Subject: Delivery robot for hospital wards

We run supplies for a group of hospitals, and porters still push most of them. We want a delivery robot that carries drugs, infusions and sterile goods from store to ward in a locked cabinet, which staff open at a touch screen. We would take 200 a year.

It must carry 200 kg on the compartment's floor, or 100 litres in removable 600 x 400 mm hospital modules, 100 or 200 mm deep, of up to 15 kg each. Infusion bags, up to 20 kg in all, must hang. Some goods need air around them.

With its doors shut it may be 1,050 mm long, 720 mm wide and 1,750 mm high, and weigh 170 kg empty. Beds pass while it is unloaded, so an opening door may reach no more than 250 mm beyond the robot's side.

It should travel at 1.1 m/s, climb 7 % ramps and cross 5 mm door sills from a standstill, fully laden. We need 7 hours on a charge, going out full and coming back empty, and a refill within 3 hours. Our docks give 20 A for 24 V batteries. Their three contacts stand 96, 120 and 144 mm above the floor, on sprung arms that reach out 30 mm, and may meet the robot 50 mm off centre.

ISO 3691-4 applies. Staff must be able to push a stalled robot aside, and to open the cabinet with a key when the power is gone. Everything is wiped with disinfectant. Four litres spilt inside must stay inside.

Please aim for a works cost of about 16,000 dollars, with little money tied up in tooling. Our maker is an ordinary equipment builder with machining, sheet metal, welding, painting and assembly. It buys castings, mouldings, extrusions, formed plastics, rubber, prints and electronics from outside.

## Design

**What the wards ask of it**

1. **Loads.** The pieces add up to an estimated 149 kg, so I specify 150 kg empty and size the running gear for it. With 200 kg aboard that is 350 kg, or 3,430 N. A 7 % ramp with 2 % rolling drag needs 3,430 x 0.09 = 309 N.

2. **Layout.** The heavy parts go low: battery, motors and castors in a base, the cabinet on four posts above it, then cap and screen. Three 200 mm modules at 230 mm pitch and a hanging rack above them set the compartment's height. Each module holds about 37 L to its formed rim, so three hold 110 L.

**Keeping grip, empty or full**

3. **Six wheels on rockers.** Two driven wheels at mid-length let the robot turn on the spot. Six rigidly mounted wheels would lift the driven pair on an uneven floor. Springs would have to press them down with about 1,000 N for a laden sill, two thirds of the 1,470 N empty weight. Instead, each drive wheel shares a rocker with a castor. The pivot lies 145 mm from the wheel and 175 mm from the castor, so in straight travel on a level floor the drive wheels carry 0.35 to 0.39 of a centred load, depending on the direction in which the castors trail: 1,190 to 1,350 N laden. Each pivot then carries about 1.2 kN. The rocker swings 4° each way, 10 mm at the wheel, between rubber buffers.

4. **The sill.** The castors trail 38 mm, so the leading pair carries up to 0.37 x 3,430 = 1,270 N. A 100 mm wheel needs 0.48 of that, 610 N, to climb 5 mm. At a friction of 0.6 the drive wheels, with 1,190 N on them, can push with 710 N.

5. **Drives.** The ramp asks 309/2 x 0.0825 = 12.7 N m per wheel and the sill briefly 25 N m. A 1.27 N m servo through a 20:1 gearbox gives 23 N m rated; the axle's peak is 60 N m. At 150 rpm the 165 mm wheel runs at 1.3 m/s. A motor set across the robot would, even without a gearbox, reach within 39 mm of the centreline, where the battery needs 60 mm, so right-angle gearboxes lay the motors lengthwise. Two 6005 bearings carry each wheel. The outer one takes 674 x 30.5/25 = 820 N, and a sideways skid adds 404 x 82.5/25 = 1,330 N, still far below its static rating. The gearbox carries no weight.

**Doors that open beside a passing bed**

6. **Swing links.** Hinged leaves covering half the 608 mm doorway would reach 300 mm out. Sliding tracks and roller shutters have grooves that are hard to wipe. Each 407 mm leaf therefore hangs on 158 mm links, and a guide link keeps it parallel. It moves out 125 mm, and its handle reaches 173 mm beyond the side. Open, it stands clear of the doorway.

7. **Locking.** A motor-driven spring bolt drops 5 mm into each leaf. A key in the left end draws both bolts by sheathed wires.

**A compartment that holds a spill**

8. **Frame and liner.** Slotted aluminium profile would trap dirt. I weld uprights and top rails of 25 x 25 x 2 mm steel tube to a floor frame of 30 x 40 x 2 mm tube, and hang 1.5 mm aluminium skins and a smooth liner on it. The floor is a tray sealed all round: 603 x 419.5 x 19.5 mm gives 4.9 L. The cable conduit stands 22 mm above the load plate, which has drains.

9. **Modules.** Bins and trays are clear copolyester with bonded rims; an airy basket is stainless wire. They slide in acetal guides and stop 285 mm out until lifted. The hook rack runs on ball slides.

**Seeing people**

10. **Scanner gap.** Two safety scanners at opposite corners look out between base and cabinet, with the beam at 233 mm. A beam below 200 mm would put their feet below 133 mm, among the castor mounts. The higher beam misses a person lying on the floor, and the floor cameras and sonars that I add are not safety-rated. The beam must therefore come down below 200 mm; where the castor mounts and the gap then go has to be worked out.

11. **Stopping.** At 1.4 m/s², 1.3 m/s takes 1.3²/2.8 = 0.6 m plus reaction, inside a 1.2 m field. The brakes alone give 2 x 20/0.0825 = 485 N. Down a 7 % ramp that leaves (485 − 240)/350 = 0.7 m/s², or 1.2 m plus reaction from full speed. The computer, which feels the slope through the inertial unit, therefore lets the robot descend at no more than 0.8 m/s. If it first rolls on for 0.3 s and gains 0.2 m/s, it stops in 0.9 x 0.3 + 1.0²/1.4 = 1.0 m. This limit is not safety-rated. Without it the robot needs 1.4 x 0.3 + 1.5²/1.4 = 2.0 m, so a longer field, within the scanners' 3 m, has to replace it. Pressure-sensitive edges cover both ends.

**Energy and cables**

12. **Battery.** The 25.6 V, 40 Ah pack gives 960 Wh usable. Electronics take 92 W. Rolling at 1 m/s takes 98 W laden or 42 W empty. If the robot rolls for half of the time, a round averages 92 + (98 + 42)/4 = 127 W: 7.5 h. Of three 150 mm contact strips, the outer two take the dock's 20 A and the middle one senses the dock. Less the electronics, 420 W refills the pack in 2.3 h.

13. **Cables.** Motor cables hang in loops at the rockers. Grommets line the beams, and a conduit takes the trunk through the scanner gap, to climb on behind the liner. Each base skirt has one plug. There are no hoses.

**Making 200 a year without large tools**

- Base, rockers and cabinet frame: S235, laser-cut, folded, sawn or turned, welded and coated.
- Skins, lids, liner and roof: 5052 sheet, laser-cut and folded or rolled where needed. Large sheets are dressed by hand.
- Axles, pins and studs: turned C45. Wheel dishes and housings: turned 6061.
- Cap, screen back and plastic modules: vacuum formed, because moulds of this size would tie up too much money.
- Tray guides: injection moulded. One mould serves both walls, and 1,200 a year are needed.
- Stop wells and camera pods: printed PA12.
- Bought: motors, gearboxes, castors, bearings, slides, battery, drives, safety controller, computer, sensors, locks and display.

**Assembly and service**

1. Weld and coat the frames; fit the lower buffers and battery socket.
2. Build the rockers, lower them in, bolt on the beams, shim, and pass the pivot pins. Fit the wheels from the side.
3. Fit the remaining castors, electronics, scanners and battery.
4. Plug in the skirts; add deck, lids and charging panel.
5. Bolt the cabinet frame through the posts; fit liner, floor, guides and rack.
6. Add door links, end skins and roof, hang the doors, set them parallel and pin the guide studs.
7. Fit cap, screen, back skin and modules.

For service, the battery slides out of the left end once skirt and hatch are off, the lids open the two board plates, and the cabinet lifts off whole.

**Check against the brief**

- 200 kg: castors, beams and floor bearers have margin: a castor bears 635 of 1,470 N, a beam 1,220 x 152/4,600 = 40 MPa and a single bearer, with the whole load spread on it, 1,960 x 362/8/867 = 102 MPa, of 235 MPa; the whole floor is to be tested.
- 100 L in 600 x 400 modules: met, 110 L. Air round goods: met by the wire basket.
- 15 kg modules and 20 kg hanging: to be tested. Hanging bags take the room of the upper modules. Draw loaded modules one at a time; with everything out, a hard pull can tip the robot. Safe unloading is therefore missed: an interlock must let out only one module, or the rack, at a time. How it holds the others has to be worked out, and the pull that the robot then bears is to be tested.
- Size: met, 920 x 638 mm over bumpers and handles, 1,560 mm with the screen at its highest.
- 170 kg empty: specified at 150 kg, and the pieces add up to an estimated 149 kg; to be weighed.
- Door reach: met, 173 mm.
- 1.1 m/s: met on the level and uphill, 1.3 m/s; missed downhill, where the robot is held to 0.8 m/s so that its brakes alone can stop it, until the field is lengthened. Ramp: met by calculation. Sill: not shown with a centred load, which with drag needs a friction of 650/1,190 = 0.55, near the 0.6 assumed. Missed with the load 100 mm nearer the right end: the castors there carry 1,620 N and need 780 N, but the drive wheels push with 650 N. Larger castors or more weight on the drive wheels must be worked out; wet floors and off-centre loads are to be tested.
- 7 hours: 7.5 h by calculation, out full and back empty, with a new battery on level floors; the margin is thin, so it is to be tested. A pack that has lost over 7 % falls short of the 127 x 7 = 890 Wh needed, so a larger one has to be found. Always laden it is 6.8 h.
- Refill: met, 2.3 h. Dock and 24 V: met; the strips reach 75 mm each side, 19 mm behind the bumper's face.
- ISO 3691-4: missed for a 200 mm lying test piece, which the beam passes over. The cameras and sonars that cover it are not safety-rated, and nor is the limit of 0.8 m/s downhill. Braking downhill is to be tested.
- Pushing a stalled robot: met only while the battery, or a service battery on the strips, can release the brakes; with neither, missed. There is no mechanical release, so the brakes need one that staff work by hand and that closes when let go; its room at the motors has to be worked out.
- Key opening: met; the key draws each wire 12 mm, the bolts bite 5 mm, and seals and switch press a leaf with 75 N, where its lock opens under 100 N.
- Disinfectant: smooth coated surfaces and a sealed floor; resistance is to be tested.
- 4 L spill: met on a level floor at steady speed, 4.9 L. On a 7 % ramp 1.1 L reaches the sill's edge, and a stop at 1.4 m/s² tilts the liquid by a further 1.4/9.81 = 14 %, so the door seals have to hold the rest. Ending 2 mm inside their leaves' edges, the lower ones would leave 8 mm open in the middle of the doorway, so they reach 2.5 mm past the edges and press 1 mm together. Whether they hold, above all where they cross the gap between the leaves, is to be tested.
- 16,000 dollars: not costed, which must be done before release. Sheet metal, formed plastics and a single injection mould serve it; hand dressing of large sheets works against it.

The model that follows does not yet have the lower beam, the interlock, the brakes' hand release, the longer field, the larger pack or a remedy for the sill. All six hold up its release, and so do the seals' test and the costing.

design.py (build123d, millimetres) builds the pieces and their assembly, and ends with product, the parts list, where each made piece names the folder of its shop programs. Its other words: bodies: what moves as one, the first standing still; joins: how the copies of a body hold; joints: a tree, each at 0 in the pose drawn; stops: copies that meet at the end of a range; loops: pins that close a linkage; couples: gears, screws, belts and cables; followers: pushed along until they touch; rolls: how it runs on the floor; cables: drawn only; order: each copy with the way it comes from, and how far; show: about six seconds of the product at work; along: threaded on before the wire is fixed; beside: lies by the product; bends: pressed aside as the other moves; carries: the load of its use; yearly: how many are made in a year; spec: the ratings, loads, sizes and flows of such a product; drives: what moves each axis; tools: tool points with their payload; unit: two parts of one bought reducer or screw. Part 1 of 5:

FILE: design.py
"""Hospital delivery robot: a six-wheeled base, a scanner gap, a locked cabinet with two swing-link doors, a cap and a screen."""

import functools
import math

from build123d import *


SIDES = (-1, 1)  # along y: the door side, then the far side; along x: left, then right
UP, DOWN, LEFT, RIGHT, FRONT, BACK = (0, 0, 1), (0, 0, -1), (-1, 0, 0), (1, 0, 0), (0, -1, 0), (0, 1, 0)
LOW = (Align.CENTER, Align.CENTER, Align.MIN)
HIGH = (Align.CENTER, Align.CENTER, Align.MAX)
PITCH = {3: 0.5, 4: 0.7, 5: 0.8, 6: 1.0, 8: 1.25, 10: 1.5}
TAP_DRILL = {3: 2.5, 4: 3.3, 5: 4.2, 6: 5.0, 8: 6.8, 10: 8.5}
FREE = {3: 3.4, 4: 4.5, 5: 5.5, 6: 6.6, 8: 9.0, 10: 11.0}  # clearance holes
SUNK_HEAD = {5: 11.2}  # ISO 10642
LEAD_IN = 0.5
SEAM = 0.5
EDGE_BREAK = 0.3  # x 45 degrees, before coating, on the cut edges that a hand meets

# Base, outside
LENGTH, WIDTH, BASE_R = 860, 560, 85
CLEARANCE = 20
RIM_T, RIM_TOP, RIM_PLAY = 3, 48, 0.3
SKIRT_T, SKIRT_LOW = 2, 42
DECK_Z, DECK_T = 215, 3
DECK_LOW = DECK_Z - DECK_T
LAMP_Z, LAMP_H, LAMP_RUN, DIFFUSER_T = 187, 14, 20, 3  # each corner lamp runs on into both flat sides
BUMPER_X, BUMPER_Z, BUMPER_H, BUMPER_T = 310, 36, 27, 30  # it can give 19 before charging strips or stop button touch
SONAR_X, SONAR_Z, SONAR_D = 223, 190, 42
PANEL_HOLE, PANEL_THREAD = 22.3, 22  # IEC 60947-5-1 panel hole, for sonars, key switch and stop buttons
STRAP_W, STRAP_T, STRAP_SCREW_X, STRAP_SCREW_Z = 90, 4, 25, (68, 175)
CHARGER_W, CHARGER_H, CHARGER_T, CHARGER_Z = 230, 96, 6, 120
CHARGER_SCREW_Y, CHARGER_SCREW_DZ = 100, 34
CONTACT_L, CONTACT_H, CONTACT_T, CONTACT_PITCH, CONTACT_SCREW_Y = 150, 16, 5, 24, 35
CONTACT_WASHER_T = 1.3  # DIN 6796 M4
CONTACT_SLEEVE = (10, 9)  # passes freely through the panel, so that strip, sleeve and terminal are clamped metal to metal
TERMINAL_RING, TERMINAL_T, TERMINAL_BARREL, TERMINAL_REACH = 9.5, 1, 6.7, (8, 22)  # crimped ring terminal M4
POST_X, POST_D, POST_HOLE = 145, 18, 19
SCANNER_X, SCANNER_Y = 365, 215  # each stands on a lobe of its board plate, and only its hood rises through the lid into the gap
SCANNER_D, SCANNER_H, SCANNER_BODY_H, SCANNER_HOOD = 80, 95, 45, (70, 62)  # its beam lies 67 above its foot, 233 above the floor
SCANNER_PITCH, SCANNER_EAR, SCANNER_LOBE, LOBE_WEB = 100, (114, 24, 4), (120, 70), (70, 110)
SCANNER_SOCKETS = {"network": (-54, -16, 18), "safety": (-54, 16, 34)}  # two M12 sockets lie level under the lid
SKIRT_PLUG, SKIRT_PLUG_Y = (18, 32, 24), 146  # all leads of a skirt end in one plug
KEY_X, KEY_Z = 150, 100  # key switch on the far side
VENT_Z, VENT_PITCH, FAN, FAN_T, FAN_PITCH, GUARD_T = 105, 10, 60, 15, 50, 1  # fan in the left end

# Base frame
FLOOR_T = 4
FLOOR_Z = CLEARANCE + FLOOR_T
END_X, END_T, END_W, END_TOP = LENGTH / 2 - SKIRT_T, 4, 250, 170  # end plates behind the skirts, whose leads pass above them
WALL_Y, WALL_T, WALL_TOP, WALL_FLANGE, WALL_SCREW_Y = 66, 4, 162, 34, 44  # battery bay walls
BAY_W = 2 * (WALL_Y - WALL_T)
WALL_WINDOW, WALL_WINDOW_X, WALL_WINDOW_Z = (140, 70), 80, 95  # windows save weight
BATTERY, BATTERY_Z = (410, 120, 98), RIM_TOP + 1  # it slides out of the left end, over the rim
BATTERY_PLUG, BATTERY_SOCKET, BATTERY_SOCKET_PITCH, SOCKET_EAR_T = (16, 44, 20), (24, 52, 28), 44, 4  # it plugs itself in at the bulkhead
BATTERY_MID = BATTERY_Z + BATTERY[2] / 2
RUNNER_Y, RUNNER_T, TIE, TIE_X, TIE_PLAY = 40, 4, (20, 6), (-220, 100), 1  # runners under the battery, and ties close above it
BULKHEAD_X, BULKHEAD_T, BULKHEAD_TOP = 160, 5, 150
HOLD_W, HOLD_T, HOLD_Y, HOLD_GAP, HOLD_PAD = 30, 2, 42, 4, (26, 70, 6)  # a strap on the hatch presses the battery home; its foam pad is squeezed by a third
HATCH_Y, HATCH_TOP, HATCH_BAR, HATCH_SCREW_Z = 84, 150, (8, 16, 104), (66, 136)  # behind the vent skirt
HATCH_BAR_Y = WALL_Y + HATCH_BAR[1] / 2
RIB_X, RIB_T, RIB_H = 216.5, 3, 40  # carries the lower buffers' load to the walls
RIB_PLAY = 3  # at each end, clear of the rim and its weld
RIM_Y = WIDTH / 2 - SKIRT_T - RIM_PLAY
GATE_X, GATE_EAR, GATE_SCREW_X, GATE_SCREW_Z = 86.5, 26, 100, 35  # each drive wheel comes off through a gap in the rim
WELD_NUT = (14, 6.5)  # DIN 929 M8
BEAM_W, BEAM_H, BEAM_T, BEAM_L, BEAM_BUSH_D = 40, 50, 3, 480, 22  # cross beams under the posts
BUSH_THREADS = (15, 20)  # depth of M10 above and M6 below
WAY_D, WAY_Y, WAY_Z = 30, 100, 187  # cable ways through the beams
GROMMET_BORE, GROMMET_FLANGE, GROMMET_LIP = 26, 34, 1.5
CABLE_BUSH, WIRE_BUSH = (16, 20, 5, 24, 1), (7, 10, 6, 13, 1)  # they line the speaker's way, and the roof under the neck and over the door switches
DECK_SCREW_Y, DECK_SCREW_DX = 150, 8  # deck and lids meet on the beams
SHELF_X0, SHELF_X1, SHELF_T, SHELF_SCREW_X = 175, 400, 4, (190, 385)  # board plates
SHELF_Z = WALL_TOP + SHELF_T
POWER_SHELF_W, COMPUTER_SHELF_W, MOTOR_WAY_X, MOTOR_WAY_Y, BATTERY_WAY, CHARGE_WAY_X = 450, 360, 196, 182, (48, 62), 380
SPEAKER_AT, SPEAKER, SPEAKER_PITCH, SPEAKER_WAY = (-185, 110), 52, 42, (-380, 92)
TRUNK_X, TRUNK_Y, CONDUIT_D, CONDUIT_T, CONDUIT_TOP = 195, 240, 40, 2, 300  # it stands above the load plate, and keeps a spill out of the base
RISERS = {"lock board": (6, -5, 5), "stops": (0, -8, 5), "radio": (0, 7, 4), "camera": (6, 3, 4)}  # place in the trunk and diameter of each cable that passes the roof
LOW_RISERS = {"display": (-10, -4, 6), "left camera": (-8, 11, 4), "right camera": (13, 0, 4)}  # these leave it below the roof

# Running gear
WHEEL_D, WHEEL_W, TREAD_T, DISH_RIM, DISH_WEB = 165, 45, 10, 6, 8
AXLE_Z = WHEEL_D / 2
RATIO = 20
ENCODER_SOCKET, BRAKE_SOCKET, SECOND_TRACK = (20, 34, 14), (20, 12, 12), 12  # the encoder has a second, independent track with a lead of its own
PIVOT_X, PIVOT_Z, PIVOT_D, ROCK = -POST_X, 75, 20, 4  # rocker pivot and its swing each way
ROCKER_Y, ROCKER_T = 192, 8  # inner face
POST_Y = ROCKER_Y + ROCKER_T / 2
BOSS_D, BOSS_L = 35, 62
HANGER_T, HANGER_PLAY = 6, 0.2
PIVOT_SHIM = (20.1, 28, 1)  # DIN 988, on both faces of each hanger; 0.2 to 2 thick, to suit the welded and coated fork
BUFFER_D, BUFFER_H, BUFFER_STUD, BUFFER_THREAD = 25, 20, 18, 7
LOWER_BUFFER_H = 30  # both buffers stand clear of the tail until the ends of its swing, so that the drive wheel keeps its load
CASTOR_X, CASTOR_Y, CASTOR_WELL = 320, 182, (188, 176)  # as far out as the rim lets them swivel
CASTOR_D, CASTOR_W, CASTOR_H, CASTOR_TRAIL = 100, 32, 128, 38
CASTOR_PLATE, CASTOR_PLATE_T, CASTOR_HOLES = (100, 85), 3, (80, 60)  # its length lies across the robot
PAD, PAD_T, BRIDGE_RIB = (100, 104), 8, (20, 16)
SERVO, SERVO_SPIGOT, SERVO_PCD, SERVO_SHAFT = 60, 50, 70, 14  # 60 mm servo flange, on motor and gearbox
KEY_W, KEYWAY_TO = 5, 9.3  # DIN 6885 key 5 x 5
MOTOR_AXIS, MOTOR_FACE, MOTOR_L, BRAKE_L, ENCODER_L = -90, 55, 95, 35, 23
BEARING_ID, BEARING_OD, BEARING_W, BEARING_AT = 25, 47, 12, (9, 34)  # 6005, from the rocker's inner face
BEARING_SEAT, BEARING_JOURNAL = BEARING_OD - 0.02, BEARING_ID + 0.01  # N7 and k5
HOUSING_SPIGOT, HOUSING_FLANGE, HOUSING_FLANGE_T, HOUSING_D = 56, 84, 8, 58
HOUSING_END = BEARING_AT[1] + BEARING_W
SPACER_D, SPACER_PLAY = 30, 0.2  # backs the outer bearing's inner ring while the axle is pressed in
AXLE_START, HUB_D, HUB_FACE, HUB_T, HUB_PILOT, PILOT_H, HUB_PCD = 5, 60, 55, 7, 30, 5, 46
WHEEL_IN = 23
WHEEL_Y = ROCKER_Y + WHEEL_IN + WHEEL_W / 2
AXLE_CLIP = (23.9, 1.2, 1.3)  # DIN 471 for 25: groove, ring, groove width
PIVOT_CLIP = (19, 1.2, 1.3)  # DIN 471 for 20
PIVOT_BUSH = (20, 23, 21.5, 30, 1.5)  # bore, outside, length, flange, flange thickness
HANGER_OFF = BOSS_L / 2 + PIVOT_BUSH[4] + HANGER_PLAY + PIVOT_SHIM[2]
PIVOT_GRIP = HANGER_OFF + HANGER_T + PIVOT_SHIM[2] + HANGER_PLAY
PIVOT_END = PIVOT_GRIP + 4.5

# Cabinet
CAB_L, CAB_W, CAB_R = 856, 552, 43
CAB_Z, LOAD_T, TRIM_T, TRIM_TOP = 276, 2, 2, 317
TUBE_W, TUBE_H, TUBE_T = 30, 40, 2  # floor frame
TUBE_Z = CAB_Z + LOAD_T
TUBE_TOP = TUBE_Z + TUBE_H
UPRIGHT, UPRIGHT_X = 25, 320
RIVET_NUT = {4: (6, 7, 9, 5), 5: (7, 8, 10, 5.5)}  # blind rivet nuts as set: hole, head, length, thread
BEARER_PITCH, BEARER_Y = 170, (-210, 160)  # webs under the compartment's floor
COVER_Y = -212.5  # a cover closes the trim under the doorway as far as here
DRAIN_D, DRAINS = 8, [(0, -240), (0, 240), (-380, 0), (380, 0)]  # in the load plate
SKIN_T, SKIN_R, JAMB_Y = 1.5, 15, -251.5
BACK_FOLD = 16
END_RIB, END_RIB_L, END_RIB_Z = 15, 456, (338, 535, 735, 935, 1056, 1181)  # bonded tubes tie each end wall to its folded corners
LIGHT_TUBE_T = 1.5
UPRIGHT_Y = (-207.5, 125.5, CAB_W / 2 - SKIN_T - UPRIGHT / 2)
CAP_Z, ROOF_T = 1190, 5
ROOF_Z = CAP_Z + ROOF_T
ROOF_SCREW_Y = (-185, 40, 240)
ROOF_DOWEL_Y, ROOF_RIB, ROOF_RIB_L, ROOF_RIB_Y = -100, (20, 30), 590, -201  # a bonded tube stiffens the edge that carries the locks
SHIM, SHIM_T = 24, 2  # the liner goes in with this much room a side, and is shimmed at each screw
LINER_X, LINER_BACK, LINER_FLANGE = UPRIGHT_X - UPRIGHT / 2 - SHIM_T, 172, 340
LINER_LOW, LINER_TOP = 329, 1178
INSIDE_X = LINER_X - SKIN_T
PAN_LIP, PAN_NOTCH, PAN_PLAY, PAN_RELIEF = 21, 120, 0.4, 3 * SKIN_T
SEALANT_T, SILL_DAM = 1, 8  # the floor is a tray that holds 5 L: its joint with the liner, and the metal left under the sill's notch
NOTCH_STRIP_T, HEADER_L, SILL_L, HEADER_SCREW_X, HEADER_SCREW_Z = 6, 450, 150, (95, 210), 1172  # dark strips close the notches of header and sill from behind
PLUG_HOLE = 20  # a key reaches the front post bolts through the floor, so the cabinet lifts off whole
PAN_SCREW_Y, PAN_SCREW_X, CLINCH_HOLE = (-150, 90), 150, 5.4  # self-clinching nuts M4
SKIN_SCREW_X, JAMB_SCREW_X, SKIN_SCREW_Z = UPRIGHT_X, 329, (380, 753, 1126)
SEAL_X, SEAL_W, SEAL_T, SEAL_WALL, SQUEEZE = 316, 10, 10, 0.8, 4  # hollow silicone profile of 40 Shore A on the jambs: it wipes clean, and all seals of a leaf take 60 N
LEAF_SEAL_W, LEAF_SEAL_Z, EDGE_SEAL_T = 8, 410.5, 3  # on each leaf: against header and sill, from mid-height, and on the meeting edge
DOOR_BUFFER_X, DOOR_BUFFER_OFF, DOOR_BUFFER_D = 334, 300, 10  # two on each jamb stop the shut leaf, above and below its middle
MAGNET_X, MAGNET_D, MAGNET_T, KEEPER_D = 380, 16, 4.5, 20  # holds the open leaf
SWITCH_X, SWITCH_Z, SWITCH_D, SWITCH_L, SWITCH_PIN, SWITCH_STROKE, AJAR = 38, 1171, 8, 22, 5, 10, 8  # senses the shut leaf and pushes the unlocked one ajar
SWITCH_WAY_Y = -218
SWITCH_NUT = (13, 4)  # ISO 4035 M8: locks the switch once it is set
CAP_STOP, END_STOP_Z = (-300, 45), 1000  # one stop button is sunk in the cap; the other in the right end
WELL_D, WELL_T, WELL_DEEP, WELL_FLANGE, WELL_LEG, WELL_LEG_Y = 84, 3, 27, (96, 1.5), (16, 10), 31
BUTTON_Y, BUTTON_Z, BUTTON_L = (-60, 0, 60), 980, 30  # brake release, reset and the doors' release lock, in the left end
POD_Z, POD_W, POD_H, POD_DOWN = 1075, 104, 58, 30  # a camera, sunk behind the face of each end wall, looks down at the floor
POD_BROW, POD_FACE, POD_WALL, POD_FLANGE, POD_R = 14, 36, 4.5, (6, 1.5), 3

# Doors. The open leaves keep their outer faces to the front and are wider than half the doorway: they swing on parallel links.
DOOR_W, DOOR_H, DOOR_Z, DOOR_GAP = 407, 870, 753, 2
DOOR_Y, DOOR_CORE, DOOR_LINER_T, DOOR_LAP = -WIDTH / 2, 20, 1, 10  # the skin laps over the arms above and below
DOOR_T = SKIN_T + DOOR_CORE + DOOR_LINER_T
CORE_H, CORE_IN = DOOR_H - 2 * DOOR_LAP, 3.5
LINK_L, SHUT_LEAN, LINK_X, GUIDE_OFF = 158, 12, 350, 160
LINK_REACH = LINK_L * math.cos(math.radians(SHUT_LEAN))
PIN_Y = DOOR_Y + SKIN_T + DOOR_CORE / 2
LINK_Y = PIN_Y + LINK_L * math.sin(math.radians(SHUT_LEAN))
OPEN_LEAN = math.degrees(math.asin((LINK_Y - PIN_Y + SQUEEZE) / LINK_L))  # open, the leaf just touches the seal
SWING = 180 - SHUT_LEAN - OPEN_LEAN
PIN_U = LINK_X - LINK_REACH - DOOR_GAP  # from the meeting edge
DOOR_OPEN_X = DOOR_GAP + LINK_REACH + LINK_L * math.cos(math.radians(OPEN_LEAN))
ARM_W, ARM_T, ARM_ROOT, LINK_SHAFT_D, PIN_D, PIN_L = 18, 8, 28, 16, 8, 20
SHAFT_BUSH, ROOF_BUSH, PIN_BUSH = (16, 18, 12, 24, 1), (16, 18, 6, 24, 1), (8, 10, 9.5, 15, 1)
ARM_Z = (TUBE_TOP + 1, CAP_Z - 2 - ARM_T)
GUIDE_BUSH, GUIDE_LINK_T, JOURNAL_L, STUD_COLLAR = (8, 10, 5.5, 15, 1), 4, 5.7, 14
BUSH_PLAY, CLOSE_PLAY = 0.04, 0.02  # a side, in plastic bushes, and in the steel-backed ones that keep the leaf parallel
DOOR_FOOT, STUD_PLAY, STUD_END, STUD_WASHER_T = 16, 0.05, 1.2, 1.6
STUD_FLANGE, STUD_FLANGE_T, STUD_SCREW_X, STUD_SHIFT = 40, 4, 13, 1.5  # the roof's stud shifts this far each way, to set the leaf parallel
STUD_PIN_D, STUD_PIN_L, STUD_PIN_Y = 5, 10, 15  # once it is set, flange and roof are drilled together for two grooved pins, which take the 1.2 kN of a hand on the leaf
STUD_CLIP = (6, 12, 0.7)  # DIN 6799: groove, outside, thickness
CORE_TOP = DOOR_Z + CORE_H / 2
GUIDE_Z = (CORE_TOP + CAP_Z - GUIDE_BUSH[2]) / 2 + GUIDE_BUSH[4]
COLLAR_T = (CAP_Z - CORE_TOP - JOURNAL_L) / 2
SHAFT_Z = (TUBE_TOP - 11, CAP_Z + 11)
SLEEVE_D = 2 * (LINK_X - UPRIGHT_X) - TUBE_W
HANDLE_D, HANDLE_WALL, HANDLE_H, HANDLE_R, HANDLE_LEG, HANDLE_U, HANDLE_OFF = 18, 1.5, 652, 27, 10, 1, 39
HANDLE_POST_D, POST_THREAD, KEY_HOLE = 12, 8, 6
STILE_U = CORE_IN + DOOR_CORE / 2
OUTER_STILE_U = (SEAL_X - DOOR_GAP, DOOR_W - STILE_U)  # behind the jamb's seal, and at the outer edge
BOLT_X, BOLT_Y, BOLT_D, BOLT_STROKE, BOLT_BITE, BOLT_RAMP = 17, -266, 10, 10, 5, 7.5  # it latches a leaf that hangs 3 high or low
KEEP_HOLE, KEEP_PLAY = 14, 0.1  # the bolt's hole in the leaf: wide, with its back wall close behind the bolt
KEEP_U, KEEP_V = BOLT_X - DOOR_GAP, BOLT_Y - DOOR_Y - (KEEP_HOLE - BOLT_D) / 2 + KEEP_PLAY
STRIKE_W, STRIKE_T, STRIKE_LIP, STRIKE_ANGLE = 21, 1, 5, 30
LOCK, LOCK_FRONT, LOCK_NOSE, LOCK_SCREW_Y = (22, 56, 24), -272.5, (12, 11), (-248, -224)

# Modules: ISO 3394 hospital sizes, 600 x 400
TRAY_L, TRAY_W, TRAY_T, TRAY_RIM, TRAY_DRAFT = 600, 400, 2, 21, 3
TRAY_R, TRAY_FOOT_R = 16, 8
FRAME_RIM_T, RIM_R = 3, 8  # a bonded frame thickens the formed flange
LUG, LUG_X, LUG_Y = (5.5, 14, 4), 286, 122  # under the rim, towards the back: size, outer face and front face
BIN_DEEP, TRAY_DEEP = 200, 100
BIN_Z, BIN_OUT, BIN_PLAY = (1020, 790, 560), (90, 175, 285), 0.15
GUIDE_MID = (UPRIGHT_Y[0] + UPRIGHT_Y[1]) / 2
GUIDE_L = 2 * (LINER_BACK - 2 - GUIDE_MID)
GUIDE_T, GUIDE_LIP, GUIDE_LEDGE, GUIDE_CAP, GUIDE_SLOT, GUIDE_DROP, GUIDE_SCREW_DZ = 3, 16, 23, 14, 10, 26, 15
GUIDE_FLARE, GUIDE_LIP_BACK, GUIDE_CAP_BACK, GUIDE_DRAFT, GUIDE_RIB_T, GUIDE_RIB_Y = (12, 9), 2, 42, 0.6, 2, (25, 75, 125, 153, 180, 192)
GUIDE_ROOT_R, GUIDE_LIP_R, GUIDE_RIB_R, GUIDE_MOUTH_R = GUIDE_T / 2, 1.2, GUIDE_RIB_T / 2, 30  # inside corners have half their wall; the lip's a little less, to clear the module's rim
BIN_HOME = LINER_BACK - BIN_PLAY - TRAY_W / 2
GUIDE_CATCH = GUIDE_MID - (BIN_HOME + LUG_Y - max(BIN_OUT))  # where the lip widens to a ledge, which stops the lugs until the module is lifted
BASKET_L, BASKET_H, RING_D, RING_R, RINGS, RING_PITCH = 552, 160, 4, 14, 4, 46
BAIL_D, BAIL_R, BAIL_X = 5, 10, 220  # a wire at each end runs in the guides
BAIL_TIE_W = 160  # a U of the same wire braces it to the top ring, where a drawn basket rests on the guide's front edge
WIRE_D, WIRE_R, CROSS_WIRES, CROSS_PITCH, LONG_WIRES, LONG_PITCH = 2.5, 6, 21, 25, 11, 35
SPARE_X, SPARE_Y = -1150, (220, -240, -700)
RAIL_L, RAIL_H, RAIL_T, RAIL_Z, RAIL_SCREW_DZ, RAIL_END, PEG_D, PEG_DZ = 375, 75, 8, 1116, -25, 16, 4, 10
SLIDE_L, SLIDE_H, SLIDE_DEEP, SLIDE_T, SLIDE_DZ = 350, 45, 13.1, 1.2, 12  # a 12.7 slide takes 12.7 to 13.5 of room
SLIDE_FIXED_HOLES, SLIDE_MOVING_HOLES = (37, 325), (35, 315)
SLIDE_FRONT = GUIDE_MID - sum(SLIDE_FIXED_HOLES) / 2
SLIDE_Z = RAIL_Z + SLIDE_DZ
CHEEK_H, CHEEK_T, CHEEK_END = 40, 6, 10
CHEEK_X = INSIDE_X - RAIL_T - SLIDE_DEEP
BAR_W, BAR_H, BAR_Y = 20, 12, (-183, 92)
CARRIER_X, CARRIER_L = (-150, 0, 150), 330
CARRIER_Z = SLIDE_Z + CHEEK_H / 2 - 2 * BAR_H
TAB_W, TAB_H, TAB_T = 70, 80, 3
BLOCK, BLOCK_Y = 24, -168  # a dark block under each carrier, ahead of its first hook
HOOK_D, HOOK_Y, HOOK_DROP, HOOK_R, HOOK_TIP, HOOK_THREAD = 4, (-148, -48, 52), 68, 15, 10, 10
HOOK_NUT = (7, 3.2)  # ISO 4032 M4

# Cap, from its lower edge
CAP_R, CAP_T, CAP_DRAFT = 45, 3, 8
DOME_H, DOME_R, TABLE_H, TABLE_R = 80, 34, 60, 9
RIDGE_H, RIDGE_X, RIDGE_FOOT, RIDGE_R, COVE_R = 103, (24, 68), 91, 12, 30
SLOPE = math.degrees(math.atan2(RIDGE_H - TABLE_H, RIDGE_FOOT - RIDGE_X[1]))
VISOR_W, VISOR_X0, VISOR_X1, VISOR_TIP = 504, 36, 125, 205
TAPE_T = 0.5  # acrylic foam tape under the visor and the screen's face lets plastic and metal grow apart with heat
VISOR_T = SKIN_T - TAPE_T
CAMERA, CAMERA_Y, CAMERA_DOWN, CAMERA_PITCH = (20, 90, 14), -200, 19, 60
READER_X, READER_Z, READER_TILT, READER_PROUD, BEZEL, READER = -28, 42, CAP_DRAFT, 4, (48, 62), (24, 44)
CORNER_Z, CORNER_T, CORNER_EDGE, CORNER_BAR = (1, 52), 2.5, 5, 20  # the bar beside each lens is in degrees
READER_HOLE, CAMERA_WAY, LED_D = 22, 16, 8  # a USB-C plug passes the camera's way, and straight up through roof, neck and head
CAP_POST_D, CAP_POST_X, CAP_POST_Y = 20, 250, (-150, 225)
NECK_X, NECK_Y, NECK_D, NECK_BORE, NECK_FOOT, NECK_FOOT_T, NECK_PCD = 45, -154, 40, 16, 76, 7, 58
HEAD, HEAD_L, HEAD_R, HEAD_SCREW_X, TILT_Z = 30, 90, 8, 14, 1319

# Screen, about the middle of its face
TILT, TILT_RANGE = 12, (0, 30)
SCREEN_W, SCREEN_H, SCREEN_R = 344, 230, (18, 40)
FACE_T, FRAME_T, FRAME_W, SHELL_T, SCREEN_T = 3, 20, 14, 2.5, 45
FACE_SHEET_T = FACE_T - TAPE_T
FRAME_THREAD = 10
SHELL_IN = 4
SHELL_SCREW_Y, SCALLOP = (-40, 60), (18, 52, 11)  # the back is drawn in round its screws: floor, mouth and depth
DISPLAY, DISPLAY_UP = (245, 150), 6
FINGER, FINGER_AT, EYE_D, EYE_X, EYE_Y = (16, 32), (148, -12), 9, -148, (10, -20)
VESA = 75  # VESA MIS-D, M4
YOKE_T, YOKE_TOP, YOKE_LOW, TILT_DOWN, TILT_BACK = 3, 50, -85, 118, 64
WASHER_T, SHOULDER_L, DISCS = 1.6, 12, 4
STOP_PIN_D, STOP_PIN_L, STOP_PIN_IN, STOP_PIN_R, STOP_PIN_ANGLE = 6, 16, 11, 12, 45

# Boxed electronics: size, middles, the pitch of their two screws along x or y, and their keyed sockets (the face, and how far along it)
EAR_T, SOCKET, SOCKET_Z = 3, (14, 10, 5), 18
BOXES = {
    "Servo drive": ((118, 76, 34), [(290, -110), (290, 182)], (140, 0), {"motor": (LEFT, -14), "encoder": (LEFT, 14), "plus": (RIGHT, -22), "minus": (RIGHT, 2), "control": (RIGHT, 22)}),
    "Safety controller": ((120, 70, 44), [(0, 0)], (0, 2 * WALL_SCREW_Y), {"board": (RIGHT, -20), "contactor": (RIGHT, 6), "stops": (RIGHT, 24), "near encoder": (FRONT, 48), "far encoder": (BACK, 48),
                                                                           "near scanner": (FRONT, 24), "far scanner": (LEFT, 0)}),
    "Contactor": ((44, 44, 30), [(352, 100)], (0, 66), {"in": (LEFT, 0), "near": (RIGHT, -12), "far": (RIGHT, 12), "coil": (FRONT, 12)}),
    "Main fuse": ((56, 52, 26), [(236, 100)], (78, 0), {"battery": (LEFT, 0), "plus": (RIGHT, 0), "near": (RIGHT, -16), "far": (RIGHT, 16), "board": (FRONT, -12), "charge": (FRONT, 12)}),
    "Charge diode": ((40, 32, 24), [(242, 0)], (0, 46), {"in": (RIGHT, -8), "out": (RIGHT, 8)}),
    "Converter": ((90, 50, 26), [(-266, -140)], (112, 0), {"in": (RIGHT, -12), "out": (RIGHT, 12)}),
    "Computer": ((120, 150, 42), [(-290, 0)], (0, 166), {"supply": (RIGHT, -60), "bus": (RIGHT, -40), "screen": (RIGHT, -20), "camera": (RIGHT, 0), "left camera": (RIGHT, 20), "right camera": (RIGHT, 40),
                                                       "network": (RIGHT, 60), "speaker": (LEFT, 56), "usb": (LEFT, -56)}),
    "Network switch": ((90, 50, 26), [(-290, 122)], (112, 0), {"computer": (RIGHT, -16), "near scanner": (RIGHT, 0), "radio": (RIGHT, 16), "far scanner": (BACK, 0)}),
    "Inertial unit": ((36, 36, 24), [(-365, -145)], (52, 0), {"usb": (BACK, 0)}),
    "Radio": ((90, 60, 24), [(0, 150)], (112, 0), {"network": (RIGHT, 0), "supply": (LEFT, 0)}),
}
BOX_Z = dict.fromkeys(BOXES, SHELF_Z) | {"Safety controller": WALL_TOP, "Charge diode": FLOOR_Z, "Radio": ROOF_Z}
POWER_UNITS, COMPUTER_UNITS = ("Servo drive", "Contactor", "Main fuse"), ("Converter", "Computer", "Network switch", "Inertial unit")
BOARD_T, BOARD_R, BOARD_HOLE, BOARD_EDGE, STANDOFF_L, STANDOFF_D = 2.4, 2, 3.2, 5, 10, 4.2
POWER_BOARD, POWER_BOARD_AT = (160, 96), (285, -12)
LOCK_BOARD, LOCK_BOARD_AT = (130, 80), (0, 10)
POWER_SOCKETS = {  # keyed sockets, from the middle of their board
    "supply": (-61, 38), "trunk": (-40, 38), "far drive": (-14, 38), "right skirt": (24, 38), "dock": (58, 38), "far brake": (-70, 22), "battery": (-70, 8), "fan": (-70, -8), "near brake": (-70, -22),
    "computer": (-63, -38), "converter": (-49, -38), "left skirt": (-30, -38), "safety": (2, -38), "near drive": (32, -38),
}
LOCK_SOCKETS = {
    "cap stop": (-47, 31), "release": (-33, 31), "reset": (-21, 31), "radio": (-10, 31), "stops": (6, 31), "trunk": (27, 31), "end stop": (47, 31), "far lamp": (55, 12),
    "reader": (-47, -31), "left switch": (-32, -31), "left lock": (-12, -31), "right lock": (12, -31), "right switch": (32, -31), "near lamp": (47, -31),
}


def facing(point, way):
    """A place whose z points along way: the mouth of a hole, or the seat of a screw."""
    return Location(Plane(point, z_dir=way))


def ring_of(pcd, z, start=45):
    return [Pos(0, 0, z) * Rot(0, 0, start + 90 * k) * Pos(pcd / 2, 0) for k in range(4)]


def corners(size, inset=0):
    return [(sx * (size[0] / 2 - inset), sy * (size[1] / 2 - inset)) for sx in SIDES for sy in SIDES]


def box_screws(*names):
    return [(x + s * BOXES[n][2][0] / 2, y + s * BOXES[n][2][1] / 2) for n in names for x, y in BOXES[n][1] for s in SIDES]


def socket_seat(name, socket):
    """Where a socket stands on its box; its x lies level."""
    (x, y, _), (face, along) = BOXES[name][0], BOXES[name][3][socket]
    return Location(Plane((face[0] * x / 2 if face[0] else along, face[1] * y / 2 if face[1] else along, SOCKET_Z), x_dir=Vector(UP).cross(Vector(face)), z_dir=face))


def board_screws(size, at):
    return [(at[0] + x, at[1] + y) for x, y in corners(size, BOARD_EDGE)]


def level(points, z, way=UP):
    return [facing((x, y, z), way) for x, y in points]


def drill(places, d, depth):
    with Locations(*places):
        Cylinder(d / 2, depth, align=HIGH, mode=Mode.SUBTRACT)


def tap_blind(places, m, depth):
    """A thread at its major diameter, with three pitches of tap drill and the drill's point below it."""
    drill(places, m, depth)
    drill(places, TAP_DRILL[m], depth + 3 * PITCH[m])
    with Locations(*[p * Pos(0, 0, -depth - 3 * PITCH[m]) for p in places]):
        Cone(0, TAP_DRILL[m] / 2, 0.3 * TAP_DRILL[m], align=HIGH, mode=Mode.SUBTRACT)


def sunk_holes(places, d, head, depth):
    with Locations(*places):
        CounterSinkHole(d / 2, head / 2, depth, 90)


def rivet_holes(places, m, wall=TUBE_T):
    """Countersunk, so that the nut's head lies flush in the tube's wall."""
    sunk_holes(places, *RIVET_NUT[m][:2], wall)


def rounded(points):
    """A sketch through (x, y) or (x, y, corner radius)."""
    with BuildSketch() as sketch:
        outline = [p[:2] for p in points]
        clockwise = sum(a[0] * b[1] - a[1] * b[0] for a, b in zip(outline, outline[1:] + outline[:1])) < 0
        Polygon(*outline[:: -1 if clockwise else 1], align=None)
        for p in points:
            if len(p) > 2 and p[2]:
                fillet(sketch.vertices().sort_by_distance((p[0], p[1], 0))[0], p[2])
    return sketch.sketch


def folded(points, thick):
    """The section of a bent sheet. One face runs through (x, y) or (x, y, inside radius); the metal lies to its left."""
    ways = [(Vector(b[:2]) - Vector(a[:2])).normalized() for a, b in zip(points, points[1:])]
    face, other = [], []
    for p, before, after in zip(points, ways[:1] + ways, ways + ways[-1:]):
        across = Vector(-before.Y - after.Y, before.X + after.X) * (thick / (1 + before.dot(after)))
        radii = (p[2] + thick, p[2])[:: 1 if before.cross(after).Z > 0 else -1] if len(p) > 2 else (0, 0)
        face.append((p[0], p[1], radii[0]))
        other.append((p[0] + across.X, p[1] + across.Y, radii[1]))
    return rounded(face + other[::-1])


def half_band(length, width, radius, thick, start=SEAM / 2):
    """The +x half of a band round a rounded rectangle, in plan."""
    return folded([(start, -width / 2), (length / 2, -width / 2, radius - thick), (length / 2, width / 2, radius - thick), (start, width / 2)], thick)


def box_tube(w, h, wall):
    with BuildSketch() as section:
        RectangleRounded(w, h, 2 * wall)
        RectangleRounded(w - 2 * wall, h - 2 * wall, wall, mode=Mode.SUBTRACT)
    return section.sketch


def square_tube(size, wall):
    with BuildSketch() as section:
        Rectangle(size, size)
        Rectangle(size - 2 * wall, size - 2 * wall, mode=Mode.SUBTRACT)
    return section.sketch


def turned(profile):
    """A half section through (radius, z), ready to revolve about z."""
    return Plane.XZ * rounded(profile)


# Screw patterns that two pieces share
BEAM_SEATS = [(sx * POST_X, sy * WALL_SCREW_Y) for sx in SIDES for sy in SIDES]
POSTS = corners((2 * POST_X, 2 * POST_Y))
DECK_SCREWS = corners((2 * (POST_X - DECK_SCREW_DX), 2 * DECK_SCREW_Y))
LID_SCREWS = corners((2 * (POST_X + DECK_SCREW_DX), 2 * DECK_SCREW_Y))
HATCH_SCREWS = [facing((-END_X, s * HATCH_BAR_Y, z), LEFT) for s in SIDES for z in HATCH_SCREW_Z]
SOCKET_SCREWS = [facing((BULKHEAD_X + BULKHEAD_T, 0, BATTERY_MID + s * BATTERY_SOCKET_PITCH / 2), RIGHT) for s in SIDES]
GATE_SCREWS = [facing((s * GATE_SCREW_X, RIM_Y, GATE_SCREW_Z), BACK) for s in SIDES]
BUFFER_SEATS = POSTS[2:]
SHELF_SCREWS = [(x, s * WALL_SCREW_Y) for x in SHELF_SCREW_X for s in SIDES]
SCANNERS = [Pos(-s * SCANNER_X, s * SCANNER_Y, SHELF_Z) * Rot(0, 0, 45 + 90 * s) for s in SIDES]  # x points out of the corner
SCANNER_SCREWS = [p * Pos(0, s * SCANNER_PITCH / 2) for p in SCANNERS for s in SIDES]
SPEAKER_SCREWS = [(SPEAKER_AT[0] + s * SPEAKER_PITCH / 2, SPEAKER_AT[1] + s * SPEAKER_PITCH / 2) for s in SIDES]
CASTORS = corners((2 * CASTOR_X, 2 * CASTOR_Y))  # the first two ride on the rockers
END_SCREWS = [(y, CHARGER_Z + z) for y, z in corners((2 * CHARGER_SCREW_Y, 2 * CHARGER_SCREW_DZ))]
CONTACT_Z = [CHARGER_Z + k * CONTACT_PITCH for k in (-1, 0, 1)]
CONTACT_SCREWS = [(s * CONTACT_SCREW_Y, z) for z in CONTACT_Z for s in SIDES]
TERMINAL_SCREWS = [(0, z) for z in CONTACT_Z]
FAN_SCREWS = [(s * FAN_PITCH / 2, VENT_Z + s * FAN_PITCH / 2) for s in SIDES]
STRAP_SCREWS = [facing((STRAP_SCREW_X, s * WIDTH / 2, z), (0, s, 0)) for s in SIDES for z in STRAP_SCREW_Z]
SIDE_SONARS = [facing((SONAR_X, s * WIDTH / 2, SONAR_Z), (0, s, 0)) for s in SIDES]
END_SONAR = facing((LENGTH / 2, 0, SONAR_Z), RIGHT)
KEY_SWITCH = facing((KEY_X, WIDTH / 2, KEY_Z), BACK)
BUMPER_WAY = (LENGTH / 2, 174, 56)
ROOF_SCREWS = [(s * UPRIGHT_X, y) for s in SIDES for y in ROOF_SCREW_Y]
ROOF_DOWELS = [(s * UPRIGHT_X, ROOF_DOWEL_Y) for s in SIDES]
STUD_SEATS = [(s * (LINK_X - GUIDE_OFF), LINK_Y) for s in SIDES]
STUD_SCREWS = [(x + s * STUD_SCREW_X, y) for x, y in STUD_SEATS for s in SIDES]
STUD_PINS = [(x, y + s * STUD_PIN_Y) for x, y in STUD_SEATS for s in SIDES]
FLOOR_PLUGS = level(POSTS[::2], LINER_LOW + SKIN_T)
HEADER_SCREWS = [facing((s * x, JAMB_Y, HEADER_SCREW_Z), FRONT) for s in SIDES for x in HEADER_SCREW_X]
DOOR_SWITCHES = [facing((s * SWITCH_X, JAMB_Y + SKIN_T, SWITCH_Z), FRONT) for s in SIDES]
SWITCH_WAYS = level([(s * SWITCH_X, SWITCH_WAY_Y) for s in SIDES], ROOF_Z)
CAP_POSTS = [(s * CAP_POST_X, y) for s in SIDES for y in CAP_POST_Y]
LOCK_SCREWS = [(s * BOLT_X, y) for s in SIDES for y in LOCK_SCREW_Y]
NECK_SCREWS = [(NECK_X + p.position.X, NECK_Y + p.position.Y) for p in ring_of(NECK_PCD, 0)]
FIXING_Z = [z - GUIDE_SCREW_DZ for z in BIN_Z] + [RAIL_Z + RAIL_SCREW_DZ]  # guides and rack rails on the uprights
LINER_SCREW_Z, PAN_SCREW_Z = LINER_TOP - 8, LINER_TOP - 5
LINER_BACKS = [facing((s * PAN_SCREW_X, LINER_BACK + SKIN_T, LINER_SCREW_Z), BACK) for s in SIDES]
PAN_SCREWS = [facing((s * (INSIDE_X - PAN_PLAY - SKIN_T), y, PAN_SCREW_Z), (-s, 0, 0)) for s in SIDES for y in PAN_SCREW_Y]
FLOOR_PAN, CEILING_PAN = Pos(0, 0, LINER_LOW), Pos(0, 0, LINER_TOP - PAN_LIP)
JAMB_SCREWS = [facing((s * JAMB_SCREW_X, JAMB_Y, z), FRONT) for s in SIDES for z in SKIN_SCREW_Z]
BACK_SCREWS = [facing((s * SKIN_SCREW_X, CAB_W / 2 + SKIN_T, z), BACK) for s in SIDES for z in SKIN_SCREW_Z]
WELLS = [Pos(*CAP_STOP, CAP_Z + DOME_H), Location(Plane((CAB_L / 2, UPRIGHT_Y[1], END_STOP_Z), x_dir=BACK, z_dir=RIGHT))]
STOPS = [p * Pos(0, 0, -WELL_DEEP) for p in WELLS]
BUTTONS = [facing((-CAB_L / 2, y, BUTTON_Z), LEFT) for y in BUTTON_Y]
POD_SEAT = Pos(-POD_BROW, 0, POD_H) * Rot(0, 90 + POD_DOWN, 0) * Pos(POD_FACE / 2, 0, POD_WALL)  # the camera's seat, from the pod's lower edge
SHELL_SCREWS = [(sx * (SCREEN_W - FRAME_W) / 2, y) for sx in SIDES for y in SHELL_SCREW_Y]
HALF_TURN = Rot(0, 0, 180)
BEAM_WAYS = [facing((k * BEAM_W / 2, s * WAY_Y, WAY_Z - WALL_TOP), (k, 0, 0)) for k in SIDES for s in SIDES]
BEAM_NUTS = level(corners((2 * DECK_SCREW_DX, 2 * DECK_SCREW_Y)), BEAM_H)

# Places on the cap, from its lower edge
SLOPE_AT = Pos(RIDGE_X[1], CAMERA_Y, RIDGE_H) * Rot(0, SLOPE, 0) * Pos(CAMERA_DOWN, 0, 0)
CAMERA_HOLES = [Pos(0, s * CAMERA_PITCH / 2) for s in SIDES]
CAMERA_SCREWS = [SLOPE_AT * p for p in CAMERA_HOLES]
READER_AT = Pos(READER_X, -WIDTH / 2 - READER_PROUD, 0) * Rot(90 - READER_TILT, 0, 0) * Pos(0, READER_Z, 0)
CAP_CORNERS = [Pos(LENGTH / 2 - CAP_R, s * (WIDTH / 2 - CAP_R)) * Rot(0, 0, 45 * s - 45) for s in SIDES]
CORNER_LED = Rot(0, 0, 45) * Pos(CAP_R, 0, 0) * Rot(0, 90 - CAP_DRAFT, 0) * Pos(-sum(CORNER_Z) / 2, 0, 0)


# ---------------------------------------------------------------- base frame

def make_floor_plate():
    with BuildPart() as plate:
        with BuildSketch(Plane.XY.offset(CLEARANCE)):
            RectangleRounded(2 * (END_X - RIM_T), 2 * (RIM_Y - RIM_T), BASE_R - SKIRT_T - RIM_T)
            with Locations(*CASTORS):
                SlotOverall(*CASTOR_WELL, mode=Mode.SUBTRACT)
            with Locations(*[(0, s * (WHEEL_Y + WHEEL_W / 2)) for s in SIDES]):
                RectangleRounded(2 * GATE_X, 2 * WHEEL_W + 10, 8, mode=Mode.SUBTRACT)
            with Locations(*[(20, s * 128) for s in SIDES]):  # air comes in under the motors
                RectangleRounded(300, 84, 20, mode=Mode.SUBTRACT)
            with Locations(SPEAKER_AT):  # sound holes
                with PolarLocations(12, 6):
                    Circle(3.5, mode=Mode.SUBTRACT)
        extrude(amount=FLOOR_T)
        drill(level(BUFFER_SEATS, FLOOR_Z), FREE[6], FLOOR_T)
        drill(level(SPEAKER_SCREWS + box_screws("Charge diode"), FLOOR_Z), 4, FLOOR_T)
    return plate.part


def make_rim():
    with BuildPart() as rim:
        extrude(Pos(0, 0, CLEARANCE) * half_band(2 * END_X, 2 * RIM_Y, BASE_R - SKIRT_T, RIM_T, GATE_X), RIM_TOP - CLEARANCE)
        drill([GATE_SCREWS[1], HALF_TURN * GATE_SCREWS[0]], FREE[4], RIM_T)
    return rim.part


def make_wheel_gate():
    """Closes the rim beside a drive wheel; its ears clear the floor plate's weld."""
    x, ear, low = GATE_X - SEAM, GATE_X + GATE_EAR, FLOOR_Z + 3
    half = [(x, CLEARANCE, 2), (x, low), (ear, low, 3), (ear, RIM_TOP, 3)]
    with BuildPart() as gate:
        extrude(Plane.XZ.offset(RIM_T - RIM_Y) * rounded(half + [(-u, *rest) for u, *rest in half[::-1]]), FLOOR_T)
        drill(GATE_SCREWS, 4, RIM_T + FLOOR_T)
    return gate.part


def make_floor_rib():
    with BuildPart() as rib:
        Box(RIB_T, 2 * (RIM_Y - RIM_T - RIB_PLAY), RIB_H, align=LOW)
    return rib.part


def make_hatch_bar():
    with BuildPart() as bar:
        Box(*HATCH_BAR, align=(Align.MIN, Align.CENTER, Align.CENTER))
        drill([facing((0, 0, z - sum(HATCH_SCREW_Z) / 2), LEFT) for z in HATCH_SCREW_Z], 5, HATCH_BAR[0])
    return bar.part


def make_battery_hatch():
    """Lies flush in the left end plate, and carries the fan."""
    with BuildPart() as hatch:
        with BuildSketch(Plane.YZ.offset(-END_X)):
            with Locations((0, (RIM_TOP + HATCH_TOP) / 2)):
                RectangleRounded(2 * (HATCH_Y - SEAM), HATCH_TOP - RIM_TOP - 2 * SEAM, 3)
        extrude(amount=END_T)
        drill(end_face(END_T - END_X, [(0, VENT_Z)]), FAN - 4, END_T)
        drill(end_face(END_T - END_X, FAN_SCREWS), 4, END_T)
        sunk_holes(HATCH_SCREWS, FREE[5], SUNK_HEAD[5], END_T)
    return hatch.part


def make_battery_runner():
    start = END_T + 2 - END_X
    with BuildPart() as runner:
        extrude(Plane.XZ * rounded([(start, FLOOR_Z), (BULKHEAD_X, FLOOR_Z), (BULKHEAD_X, BATTERY_Z), (start + 20, BATTERY_Z, 20), (start, BATTERY_Z - 4, 2)]), RUNNER_T / 2, both=True)
    return runner.part


def make_bay_tie():
    with BuildPart() as tie:
        Box(TIE[0], BAY_W, TIE[1], align=LOW)
    return tie.part

def make_side_wall():
    """The far wall of the battery bay; turned about z it is the near one."""
    section = folded([(WALL_Y, FLOOR_Z), (WALL_Y, WALL_TOP, WALL_T), (WALL_Y - WALL_FLANGE, WALL_TOP)], WALL_T)
    with BuildPart() as wall:
        extrude(Plane.YZ * section, END_X - END_T, both=True)
        with BuildSketch(Plane.XZ):
            with Locations(*[(s * CASTOR_X, CASTOR_H + (PAD_T - SEAM) / 2) for s in SIDES]):
                Rectangle(PAD[0] + SEAM, PAD_T + SEAM)
            with Locations(*[(s * CASTOR_X, PIVOT_Z) for s in SIDES]):
                SlotOverall(110, 50)
            with Locations(*[(s * RIB_X, FLOOR_Z) for s in SIDES]):
                Rectangle(RIB_T + SEAM, 2 * RIB_H + SEAM)
            with Locations(*[(s * WALL_WINDOW_X, WALL_WINDOW_Z) for s in SIDES]):
                RectangleRounded(*WALL_WINDOW, 20)
        extrude(amount=-WALL_Y, mode=Mode.SUBTRACT)
        drill(level([(s * POST_X, WALL_SCREW_Y) for s in SIDES], WALL_TOP), FREE[8], WALL_T)
        drill(level([(s * x, WALL_SCREW_Y) for s in SIDES for x in SHELF_SCREW_X] + box_screws("Safety controller")[1:], WALL_TOP), 4, WALL_T)
    return wall.part


def make_bulkhead():
    with BuildPart() as bulkhead:
        with BuildSketch(Plane.YZ.offset(BULKHEAD_X)):
            with Locations((0, FLOOR_Z)):
                Rectangle(BAY_W, BULKHEAD_TOP - FLOOR_Z, align=(Align.CENTER, Align.MIN))
            with Locations((0, BATTERY_MID)):
                RectangleRounded(BATTERY_PLUG[1] + 5, BATTERY_PLUG[2] + 5, 2, mode=Mode.SUBTRACT)
        extrude(amount=BULKHEAD_T)
        drill(SOCKET_SCREWS, 4, BULKHEAD_T)
    return bulkhead.part


def end_face(x, points):
    return [facing((x, y, z), RIGHT) for y, z in points]


def end_plate():
    with BuildPart() as plate:
        with BuildSketch(Plane.YZ.offset(END_X - END_T)):
            with Locations((0, RIM_TOP)):
                Rectangle(END_W, END_TOP - RIM_TOP, align=(Align.CENTER, Align.MIN))
        extrude(amount=END_T)
        drill(end_face(END_X, END_SCREWS), 4, END_T)
    return plate.part


def contact_window():
    with BuildSketch(Plane.YZ.offset(END_X - END_T)) as window:
        with Locations((0, CHARGER_Z)):
            RectangleRounded(2 * CONTACT_SCREW_Y + 24, 2 * CONTACT_PITCH + 20, 6)
    return window.sketch


def make_charger_plate():
    with BuildPart() as plate:
        add(end_plate())
        extrude(contact_window(), END_T, mode=Mode.SUBTRACT)
    return plate.part


def make_fan_plate():
    """Frames the battery hatch."""
    with BuildPart() as plate:
        add(end_plate())
        with BuildSketch(Plane.YZ.offset(END_X - END_T)):
            with Locations((0, RIM_TOP)):
                RectangleRounded(2 * HATCH_Y, 2 * (HATCH_TOP - RIM_TOP), 3)
        extrude(amount=END_T, mode=Mode.SUBTRACT)
    return plate.part


def make_castor_bridge():
    with BuildPart() as bridge:
        with BuildSketch():
            RectangleRounded(PAD[0], 2 * CASTOR_Y + PAD[1], 6)
        extrude(amount=PAD_T)
        drill(level([(x, y + s * CASTOR_Y) for s in SIDES for y, x in corners(CASTOR_HOLES)], PAD_T), 8, PAD_T)
    return bridge.part


def make_bridge_rib():
    """Three in a row stiffen the bridge: one between the walls, and one from each wall out over its castor."""
    with BuildPart() as rib:
        Box(BRIDGE_RIB[0], BAY_W, BRIDGE_RIB[1], align=LOW)
    return rib.part


def make_cross_beam():
    with BuildPart() as beam:
        extrude(Pos(0, 0, BEAM_H / 2) * (Plane.XZ * box_tube(BEAM_W, BEAM_H, BEAM_T)), BEAM_L / 2, both=True)
        drill(level([(0, s * POST_Y) for s in SIDES], BEAM_H), BEAM_BUSH_D, BEAM_H)
        drill(level([(0, s * WALL_SCREW_Y) for s in SIDES], BEAM_H), 15, BEAM_T)  # lets the screw's head in
        drill(level([(0, s * WALL_SCREW_Y) for s in SIDES], BEAM_T), FREE[8], BEAM_T)
        rivet_holes(BEAM_NUTS, 5, BEAM_T)
        drill(BEAM_WAYS, WAY_D, BEAM_T)
    return beam.part


def make_beam_bush():
    """Takes a post's bolt from above and a buffer's stud from below."""
    with BuildPart() as bush:
        Cylinder(BEAM_BUSH_D / 2 - 0.1, BEAM_H, align=LOW)
        chamfer(bush.edges().filter_by(GeomType.CIRCLE), LEAD_IN)
        tap_blind([Pos(0, 0, BEAM_H)], 10, BUSH_THREADS[0])
        tap_blind([Rot(180, 0, 0)], 6, BUSH_THREADS[1])
    return bush.part


def make_hanger():
    with BuildPart() as hanger:
        with BuildSketch(Plane.XZ):
            Circle(BEAM_W / 2)
            Rectangle(BEAM_W, WALL_TOP - PIVOT_Z, align=(Align.CENTER, Align.MIN))
            Circle((PIVOT_D + 0.03) / 2, mode=Mode.SUBTRACT)  # reamed in line after welding
        extrude(amount=HANGER_T / 2, both=True)
    return hanger.part


def make_pivot_pin():
    groove, _, slot = PIVOT_CLIP
    with BuildPart() as shaft:
        Cylinder(PIVOT_D / 2, 2 * PIVOT_END)
        chamfer(shaft.edges().filter_by(GeomType.CIRCLE), 2 * LEAD_IN)
        with BuildSketch(Plane.XZ):
            with Locations(*[(groove / 2 + 1, s * (PIVOT_GRIP + slot / 2)) for s in SIDES]):
                Rectangle(2, slot)
        revolve(axis=Axis.Z, mode=Mode.SUBTRACT)
    return shaft.part


def make_battery_strap():
    foot, nose = END_T - END_X, BULKHEAD_X - BATTERY[0] - HOLD_GAP
    with BuildPart() as strap:
        extrude(folded([(foot, -HOLD_Y), (nose, -HOLD_Y, HOLD_T), (nose, HOLD_Y, HOLD_T), (foot, HOLD_Y)], HOLD_T), HOLD_W / 2, both=True)
    return strap.part


def make_battery_pad():
    with BuildPart() as pad:
        Box(*HOLD_PAD, align=LOW)
    return pad.part


def shelf(side, width):
    """A board plate, with a lobe in one corner for its scanner."""
    x, y = side * SCANNER_X, -side * SCANNER_Y
    with BuildPart() as plate:
        with BuildSketch(Plane.XY.offset(WALL_TOP)):
            with Locations((side * (SHELF_X0 + SHELF_X1) / 2, 0)):
                RectangleRounded(SHELF_X1 - SHELF_X0, width, 20)
            with Locations((x, y + side * LOBE_WEB[1] / 2)):
                Rectangle(*LOBE_WEB)
            with Locations((x, y)):
                SlotOverall(*SCANNER_LOBE, rotation=45)
        extrude(amount=SHELF_T)
        drill(level([(side * x, y) for x, y in SHELF_SCREWS], SHELF_Z), FREE[4], SHELF_T)
        drill([p for p in SCANNER_SCREWS if side * p.position.X > 0], 4, SHELF_T)
    return plate.part


def make_power_shelf():
    with BuildPart() as plate:
        add(shelf(1, POWER_SHELF_W))
        with BuildSketch(Plane.XY.offset(WALL_TOP)):  # the motors' cables come up here
            with Locations(*[(MOTOR_WAY_X, s * MOTOR_WAY_Y) for s in SIDES]):
                RectangleRounded(24, 52, 8)
            with Locations((SHELF_X0, 0)):  # and the battery's here
                RectangleRounded(*BATTERY_WAY, 8)
            with Locations((CHARGE_WAY_X, 0)):  # and the charging leads here
                SlotOverall(56, 20, rotation=90)
        extrude(amount=SHELF_T, mode=Mode.SUBTRACT)
        drill(level(box_screws(*POWER_UNITS), SHELF_Z), 4, SHELF_T)
        drill(level(board_screws(POWER_BOARD, POWER_BOARD_AT), SHELF_Z), STANDOFF_D, SHELF_T)
    return plate.part


def make_computer_shelf():
    with BuildPart() as plate:
        add(shelf(-1, COMPUTER_SHELF_W))
        drill(level(box_screws(*COMPUTER_UNITS), SHELF_Z), 4, SHELF_T)
        drill(level([SPEAKER_WAY], SHELF_Z), CABLE_BUSH[1], SHELF_T)
    return plate.part


def deck_sheet():
    """Deck and lids as one, before they are parted along the beams."""
    with BuildPart() as sheet:
        with BuildSketch(Plane.XY.offset(DECK_LOW)):
            RectangleRounded(LENGTH - 2 * (SKIRT_T + SEAM), WIDTH - 2 * (SKIRT_T + SEAM), BASE_R - SKIRT_T - SEAM)
        extrude(amount=DECK_T)
        drill(level(POSTS, DECK_Z), POST_HOLE, DECK_T)
        drill(level(DECK_SCREWS + LID_SCREWS, DECK_Z), FREE[5], DECK_T)
        drill([p * Pos(0, 0, DECK_Z - SHELF_Z) for p in SCANNERS], SCANNER_HOOD[0] + 2, DECK_T)
        drill(level([(TRUNK_X, TRUNK_Y)], DECK_Z), CONDUIT_D + 2, DECK_T)
    return sheet.part


def deck_middle(more):
    """What lies between the beams' middles, with a tongue out to the conduit."""
    with BuildSketch(Plane.XY.offset(DECK_LOW)) as middle:
        Rectangle(2 * (POST_X + more), WIDTH)
        with Locations((0, TRUNK_Y)):
            Rectangle(TRUNK_X + more, CONDUIT_D + 10 + 2 * more, align=(Align.MIN, Align.CENTER))
    return middle.sketch


def make_deck():
    with BuildPart() as deck:
        add(deck_sheet())
        extrude(deck_middle(-SEAM / 2), DECK_T, mode=Mode.INTERSECT)
    return deck.part


def lid(keep):
    """Lifted over its scanner's hood, it slides out of the gap and opens the board plate below."""
    with BuildPart() as cover:
        add(deck_sheet())
        extrude(deck_middle(SEAM / 2), DECK_T, mode=Mode.SUBTRACT)
        split(bisect_by=Plane.YZ, keep=keep)
    return cover.part


def make_power_lid():
    return lid(Keep.TOP)


def make_computer_lid():
    return lid(Keep.BOTTOM)


def make_post():
    """Stands on its beam's bush, so that the bolt clamps brass and steel only."""
    r, top = POST_D / 2, CAB_Z - DECK_LOW
    with BuildPart() as post:
        revolve(turned([(FREE[10] / 2, 0), (r - LEAD_IN, 0), (r, LEAD_IN), (r, top - LEAD_IN), (r - LEAD_IN, top), (FREE[10] / 2, top)]), Axis.Z)
    return post.part


# ---------------------------------------------------------------- rockers and wheels

def rocked(x, z, angle):
    """Where a point of the rocker lies when it is turned about its pivot."""
    p = Vector(x - PIVOT_X, z - PIVOT_Z).rotate(Axis.Z, angle)
    return PIVOT_X + p.X, PIVOT_Z + p.Y


def make_rocker_plate():
    """Drawn flat, x along the robot and y up. The tail's edges lie level on the buffers at the ends of the swing, and the nose stays under the scanner."""
    low, high, pad = FLOOR_Z + LOWER_BUFFER_H, WALL_TOP - BUFFER_H, CASTOR_H + PAD_T
    near, far, nose = POST_X - BUFFER_D, POST_X + BUFFER_D, -CASTOR_X - PAD[0] / 2
    outline = [(-185, 46, 25), (-40, 39, 40), (45, 39, 40), (*rocked(near - 15, low, ROCK), 20), (*rocked(far, low, ROCK), 6), (*rocked(far, high, -ROCK), 6),
               (*rocked(near, high, -ROCK), 40), (-165, 126, 30), (-235, 176, 30), (nose + 45, 147, 30), (nose + 8, 144, 5), (nose + 5, pad), (nose + PAD[0] + 4, pad, 3), (-215, 95, 40)]
    with BuildPart() as plate:
        extrude(rounded(outline), ROCKER_T)
        drill([Pos(PIVOT_X, PIVOT_Z, ROCKER_T)], BOSS_D + 0.3, ROCKER_T)
        drill([Pos(0, AXLE_Z, ROCKER_T)], HOUSING_SPIGOT + 0.3, ROCKER_T)
        drill([Pos(0, AXLE_Z) * p for p in ring_of(SERVO_PCD, ROCKER_T)], FREE[5], ROCKER_T)
    return plate.part


def make_rocker_boss():
    with BuildPart() as boss:
        Cylinder(BOSS_D / 2, BOSS_L)
        Cylinder(PIVOT_BUSH[1] / 2, BOSS_L, mode=Mode.SUBTRACT)
        chamfer(boss.edges().filter_by(GeomType.CIRCLE), LEAD_IN)
    return boss.part


def make_castor_pad():
    with BuildPart() as pad:
        with BuildSketch():
            RectangleRounded(*PAD, 6)
        extrude(amount=PAD_T)
        drill(level(corners(CASTOR_HOLES[::-1]), PAD_T), 8, PAD_T)
    return pad.part
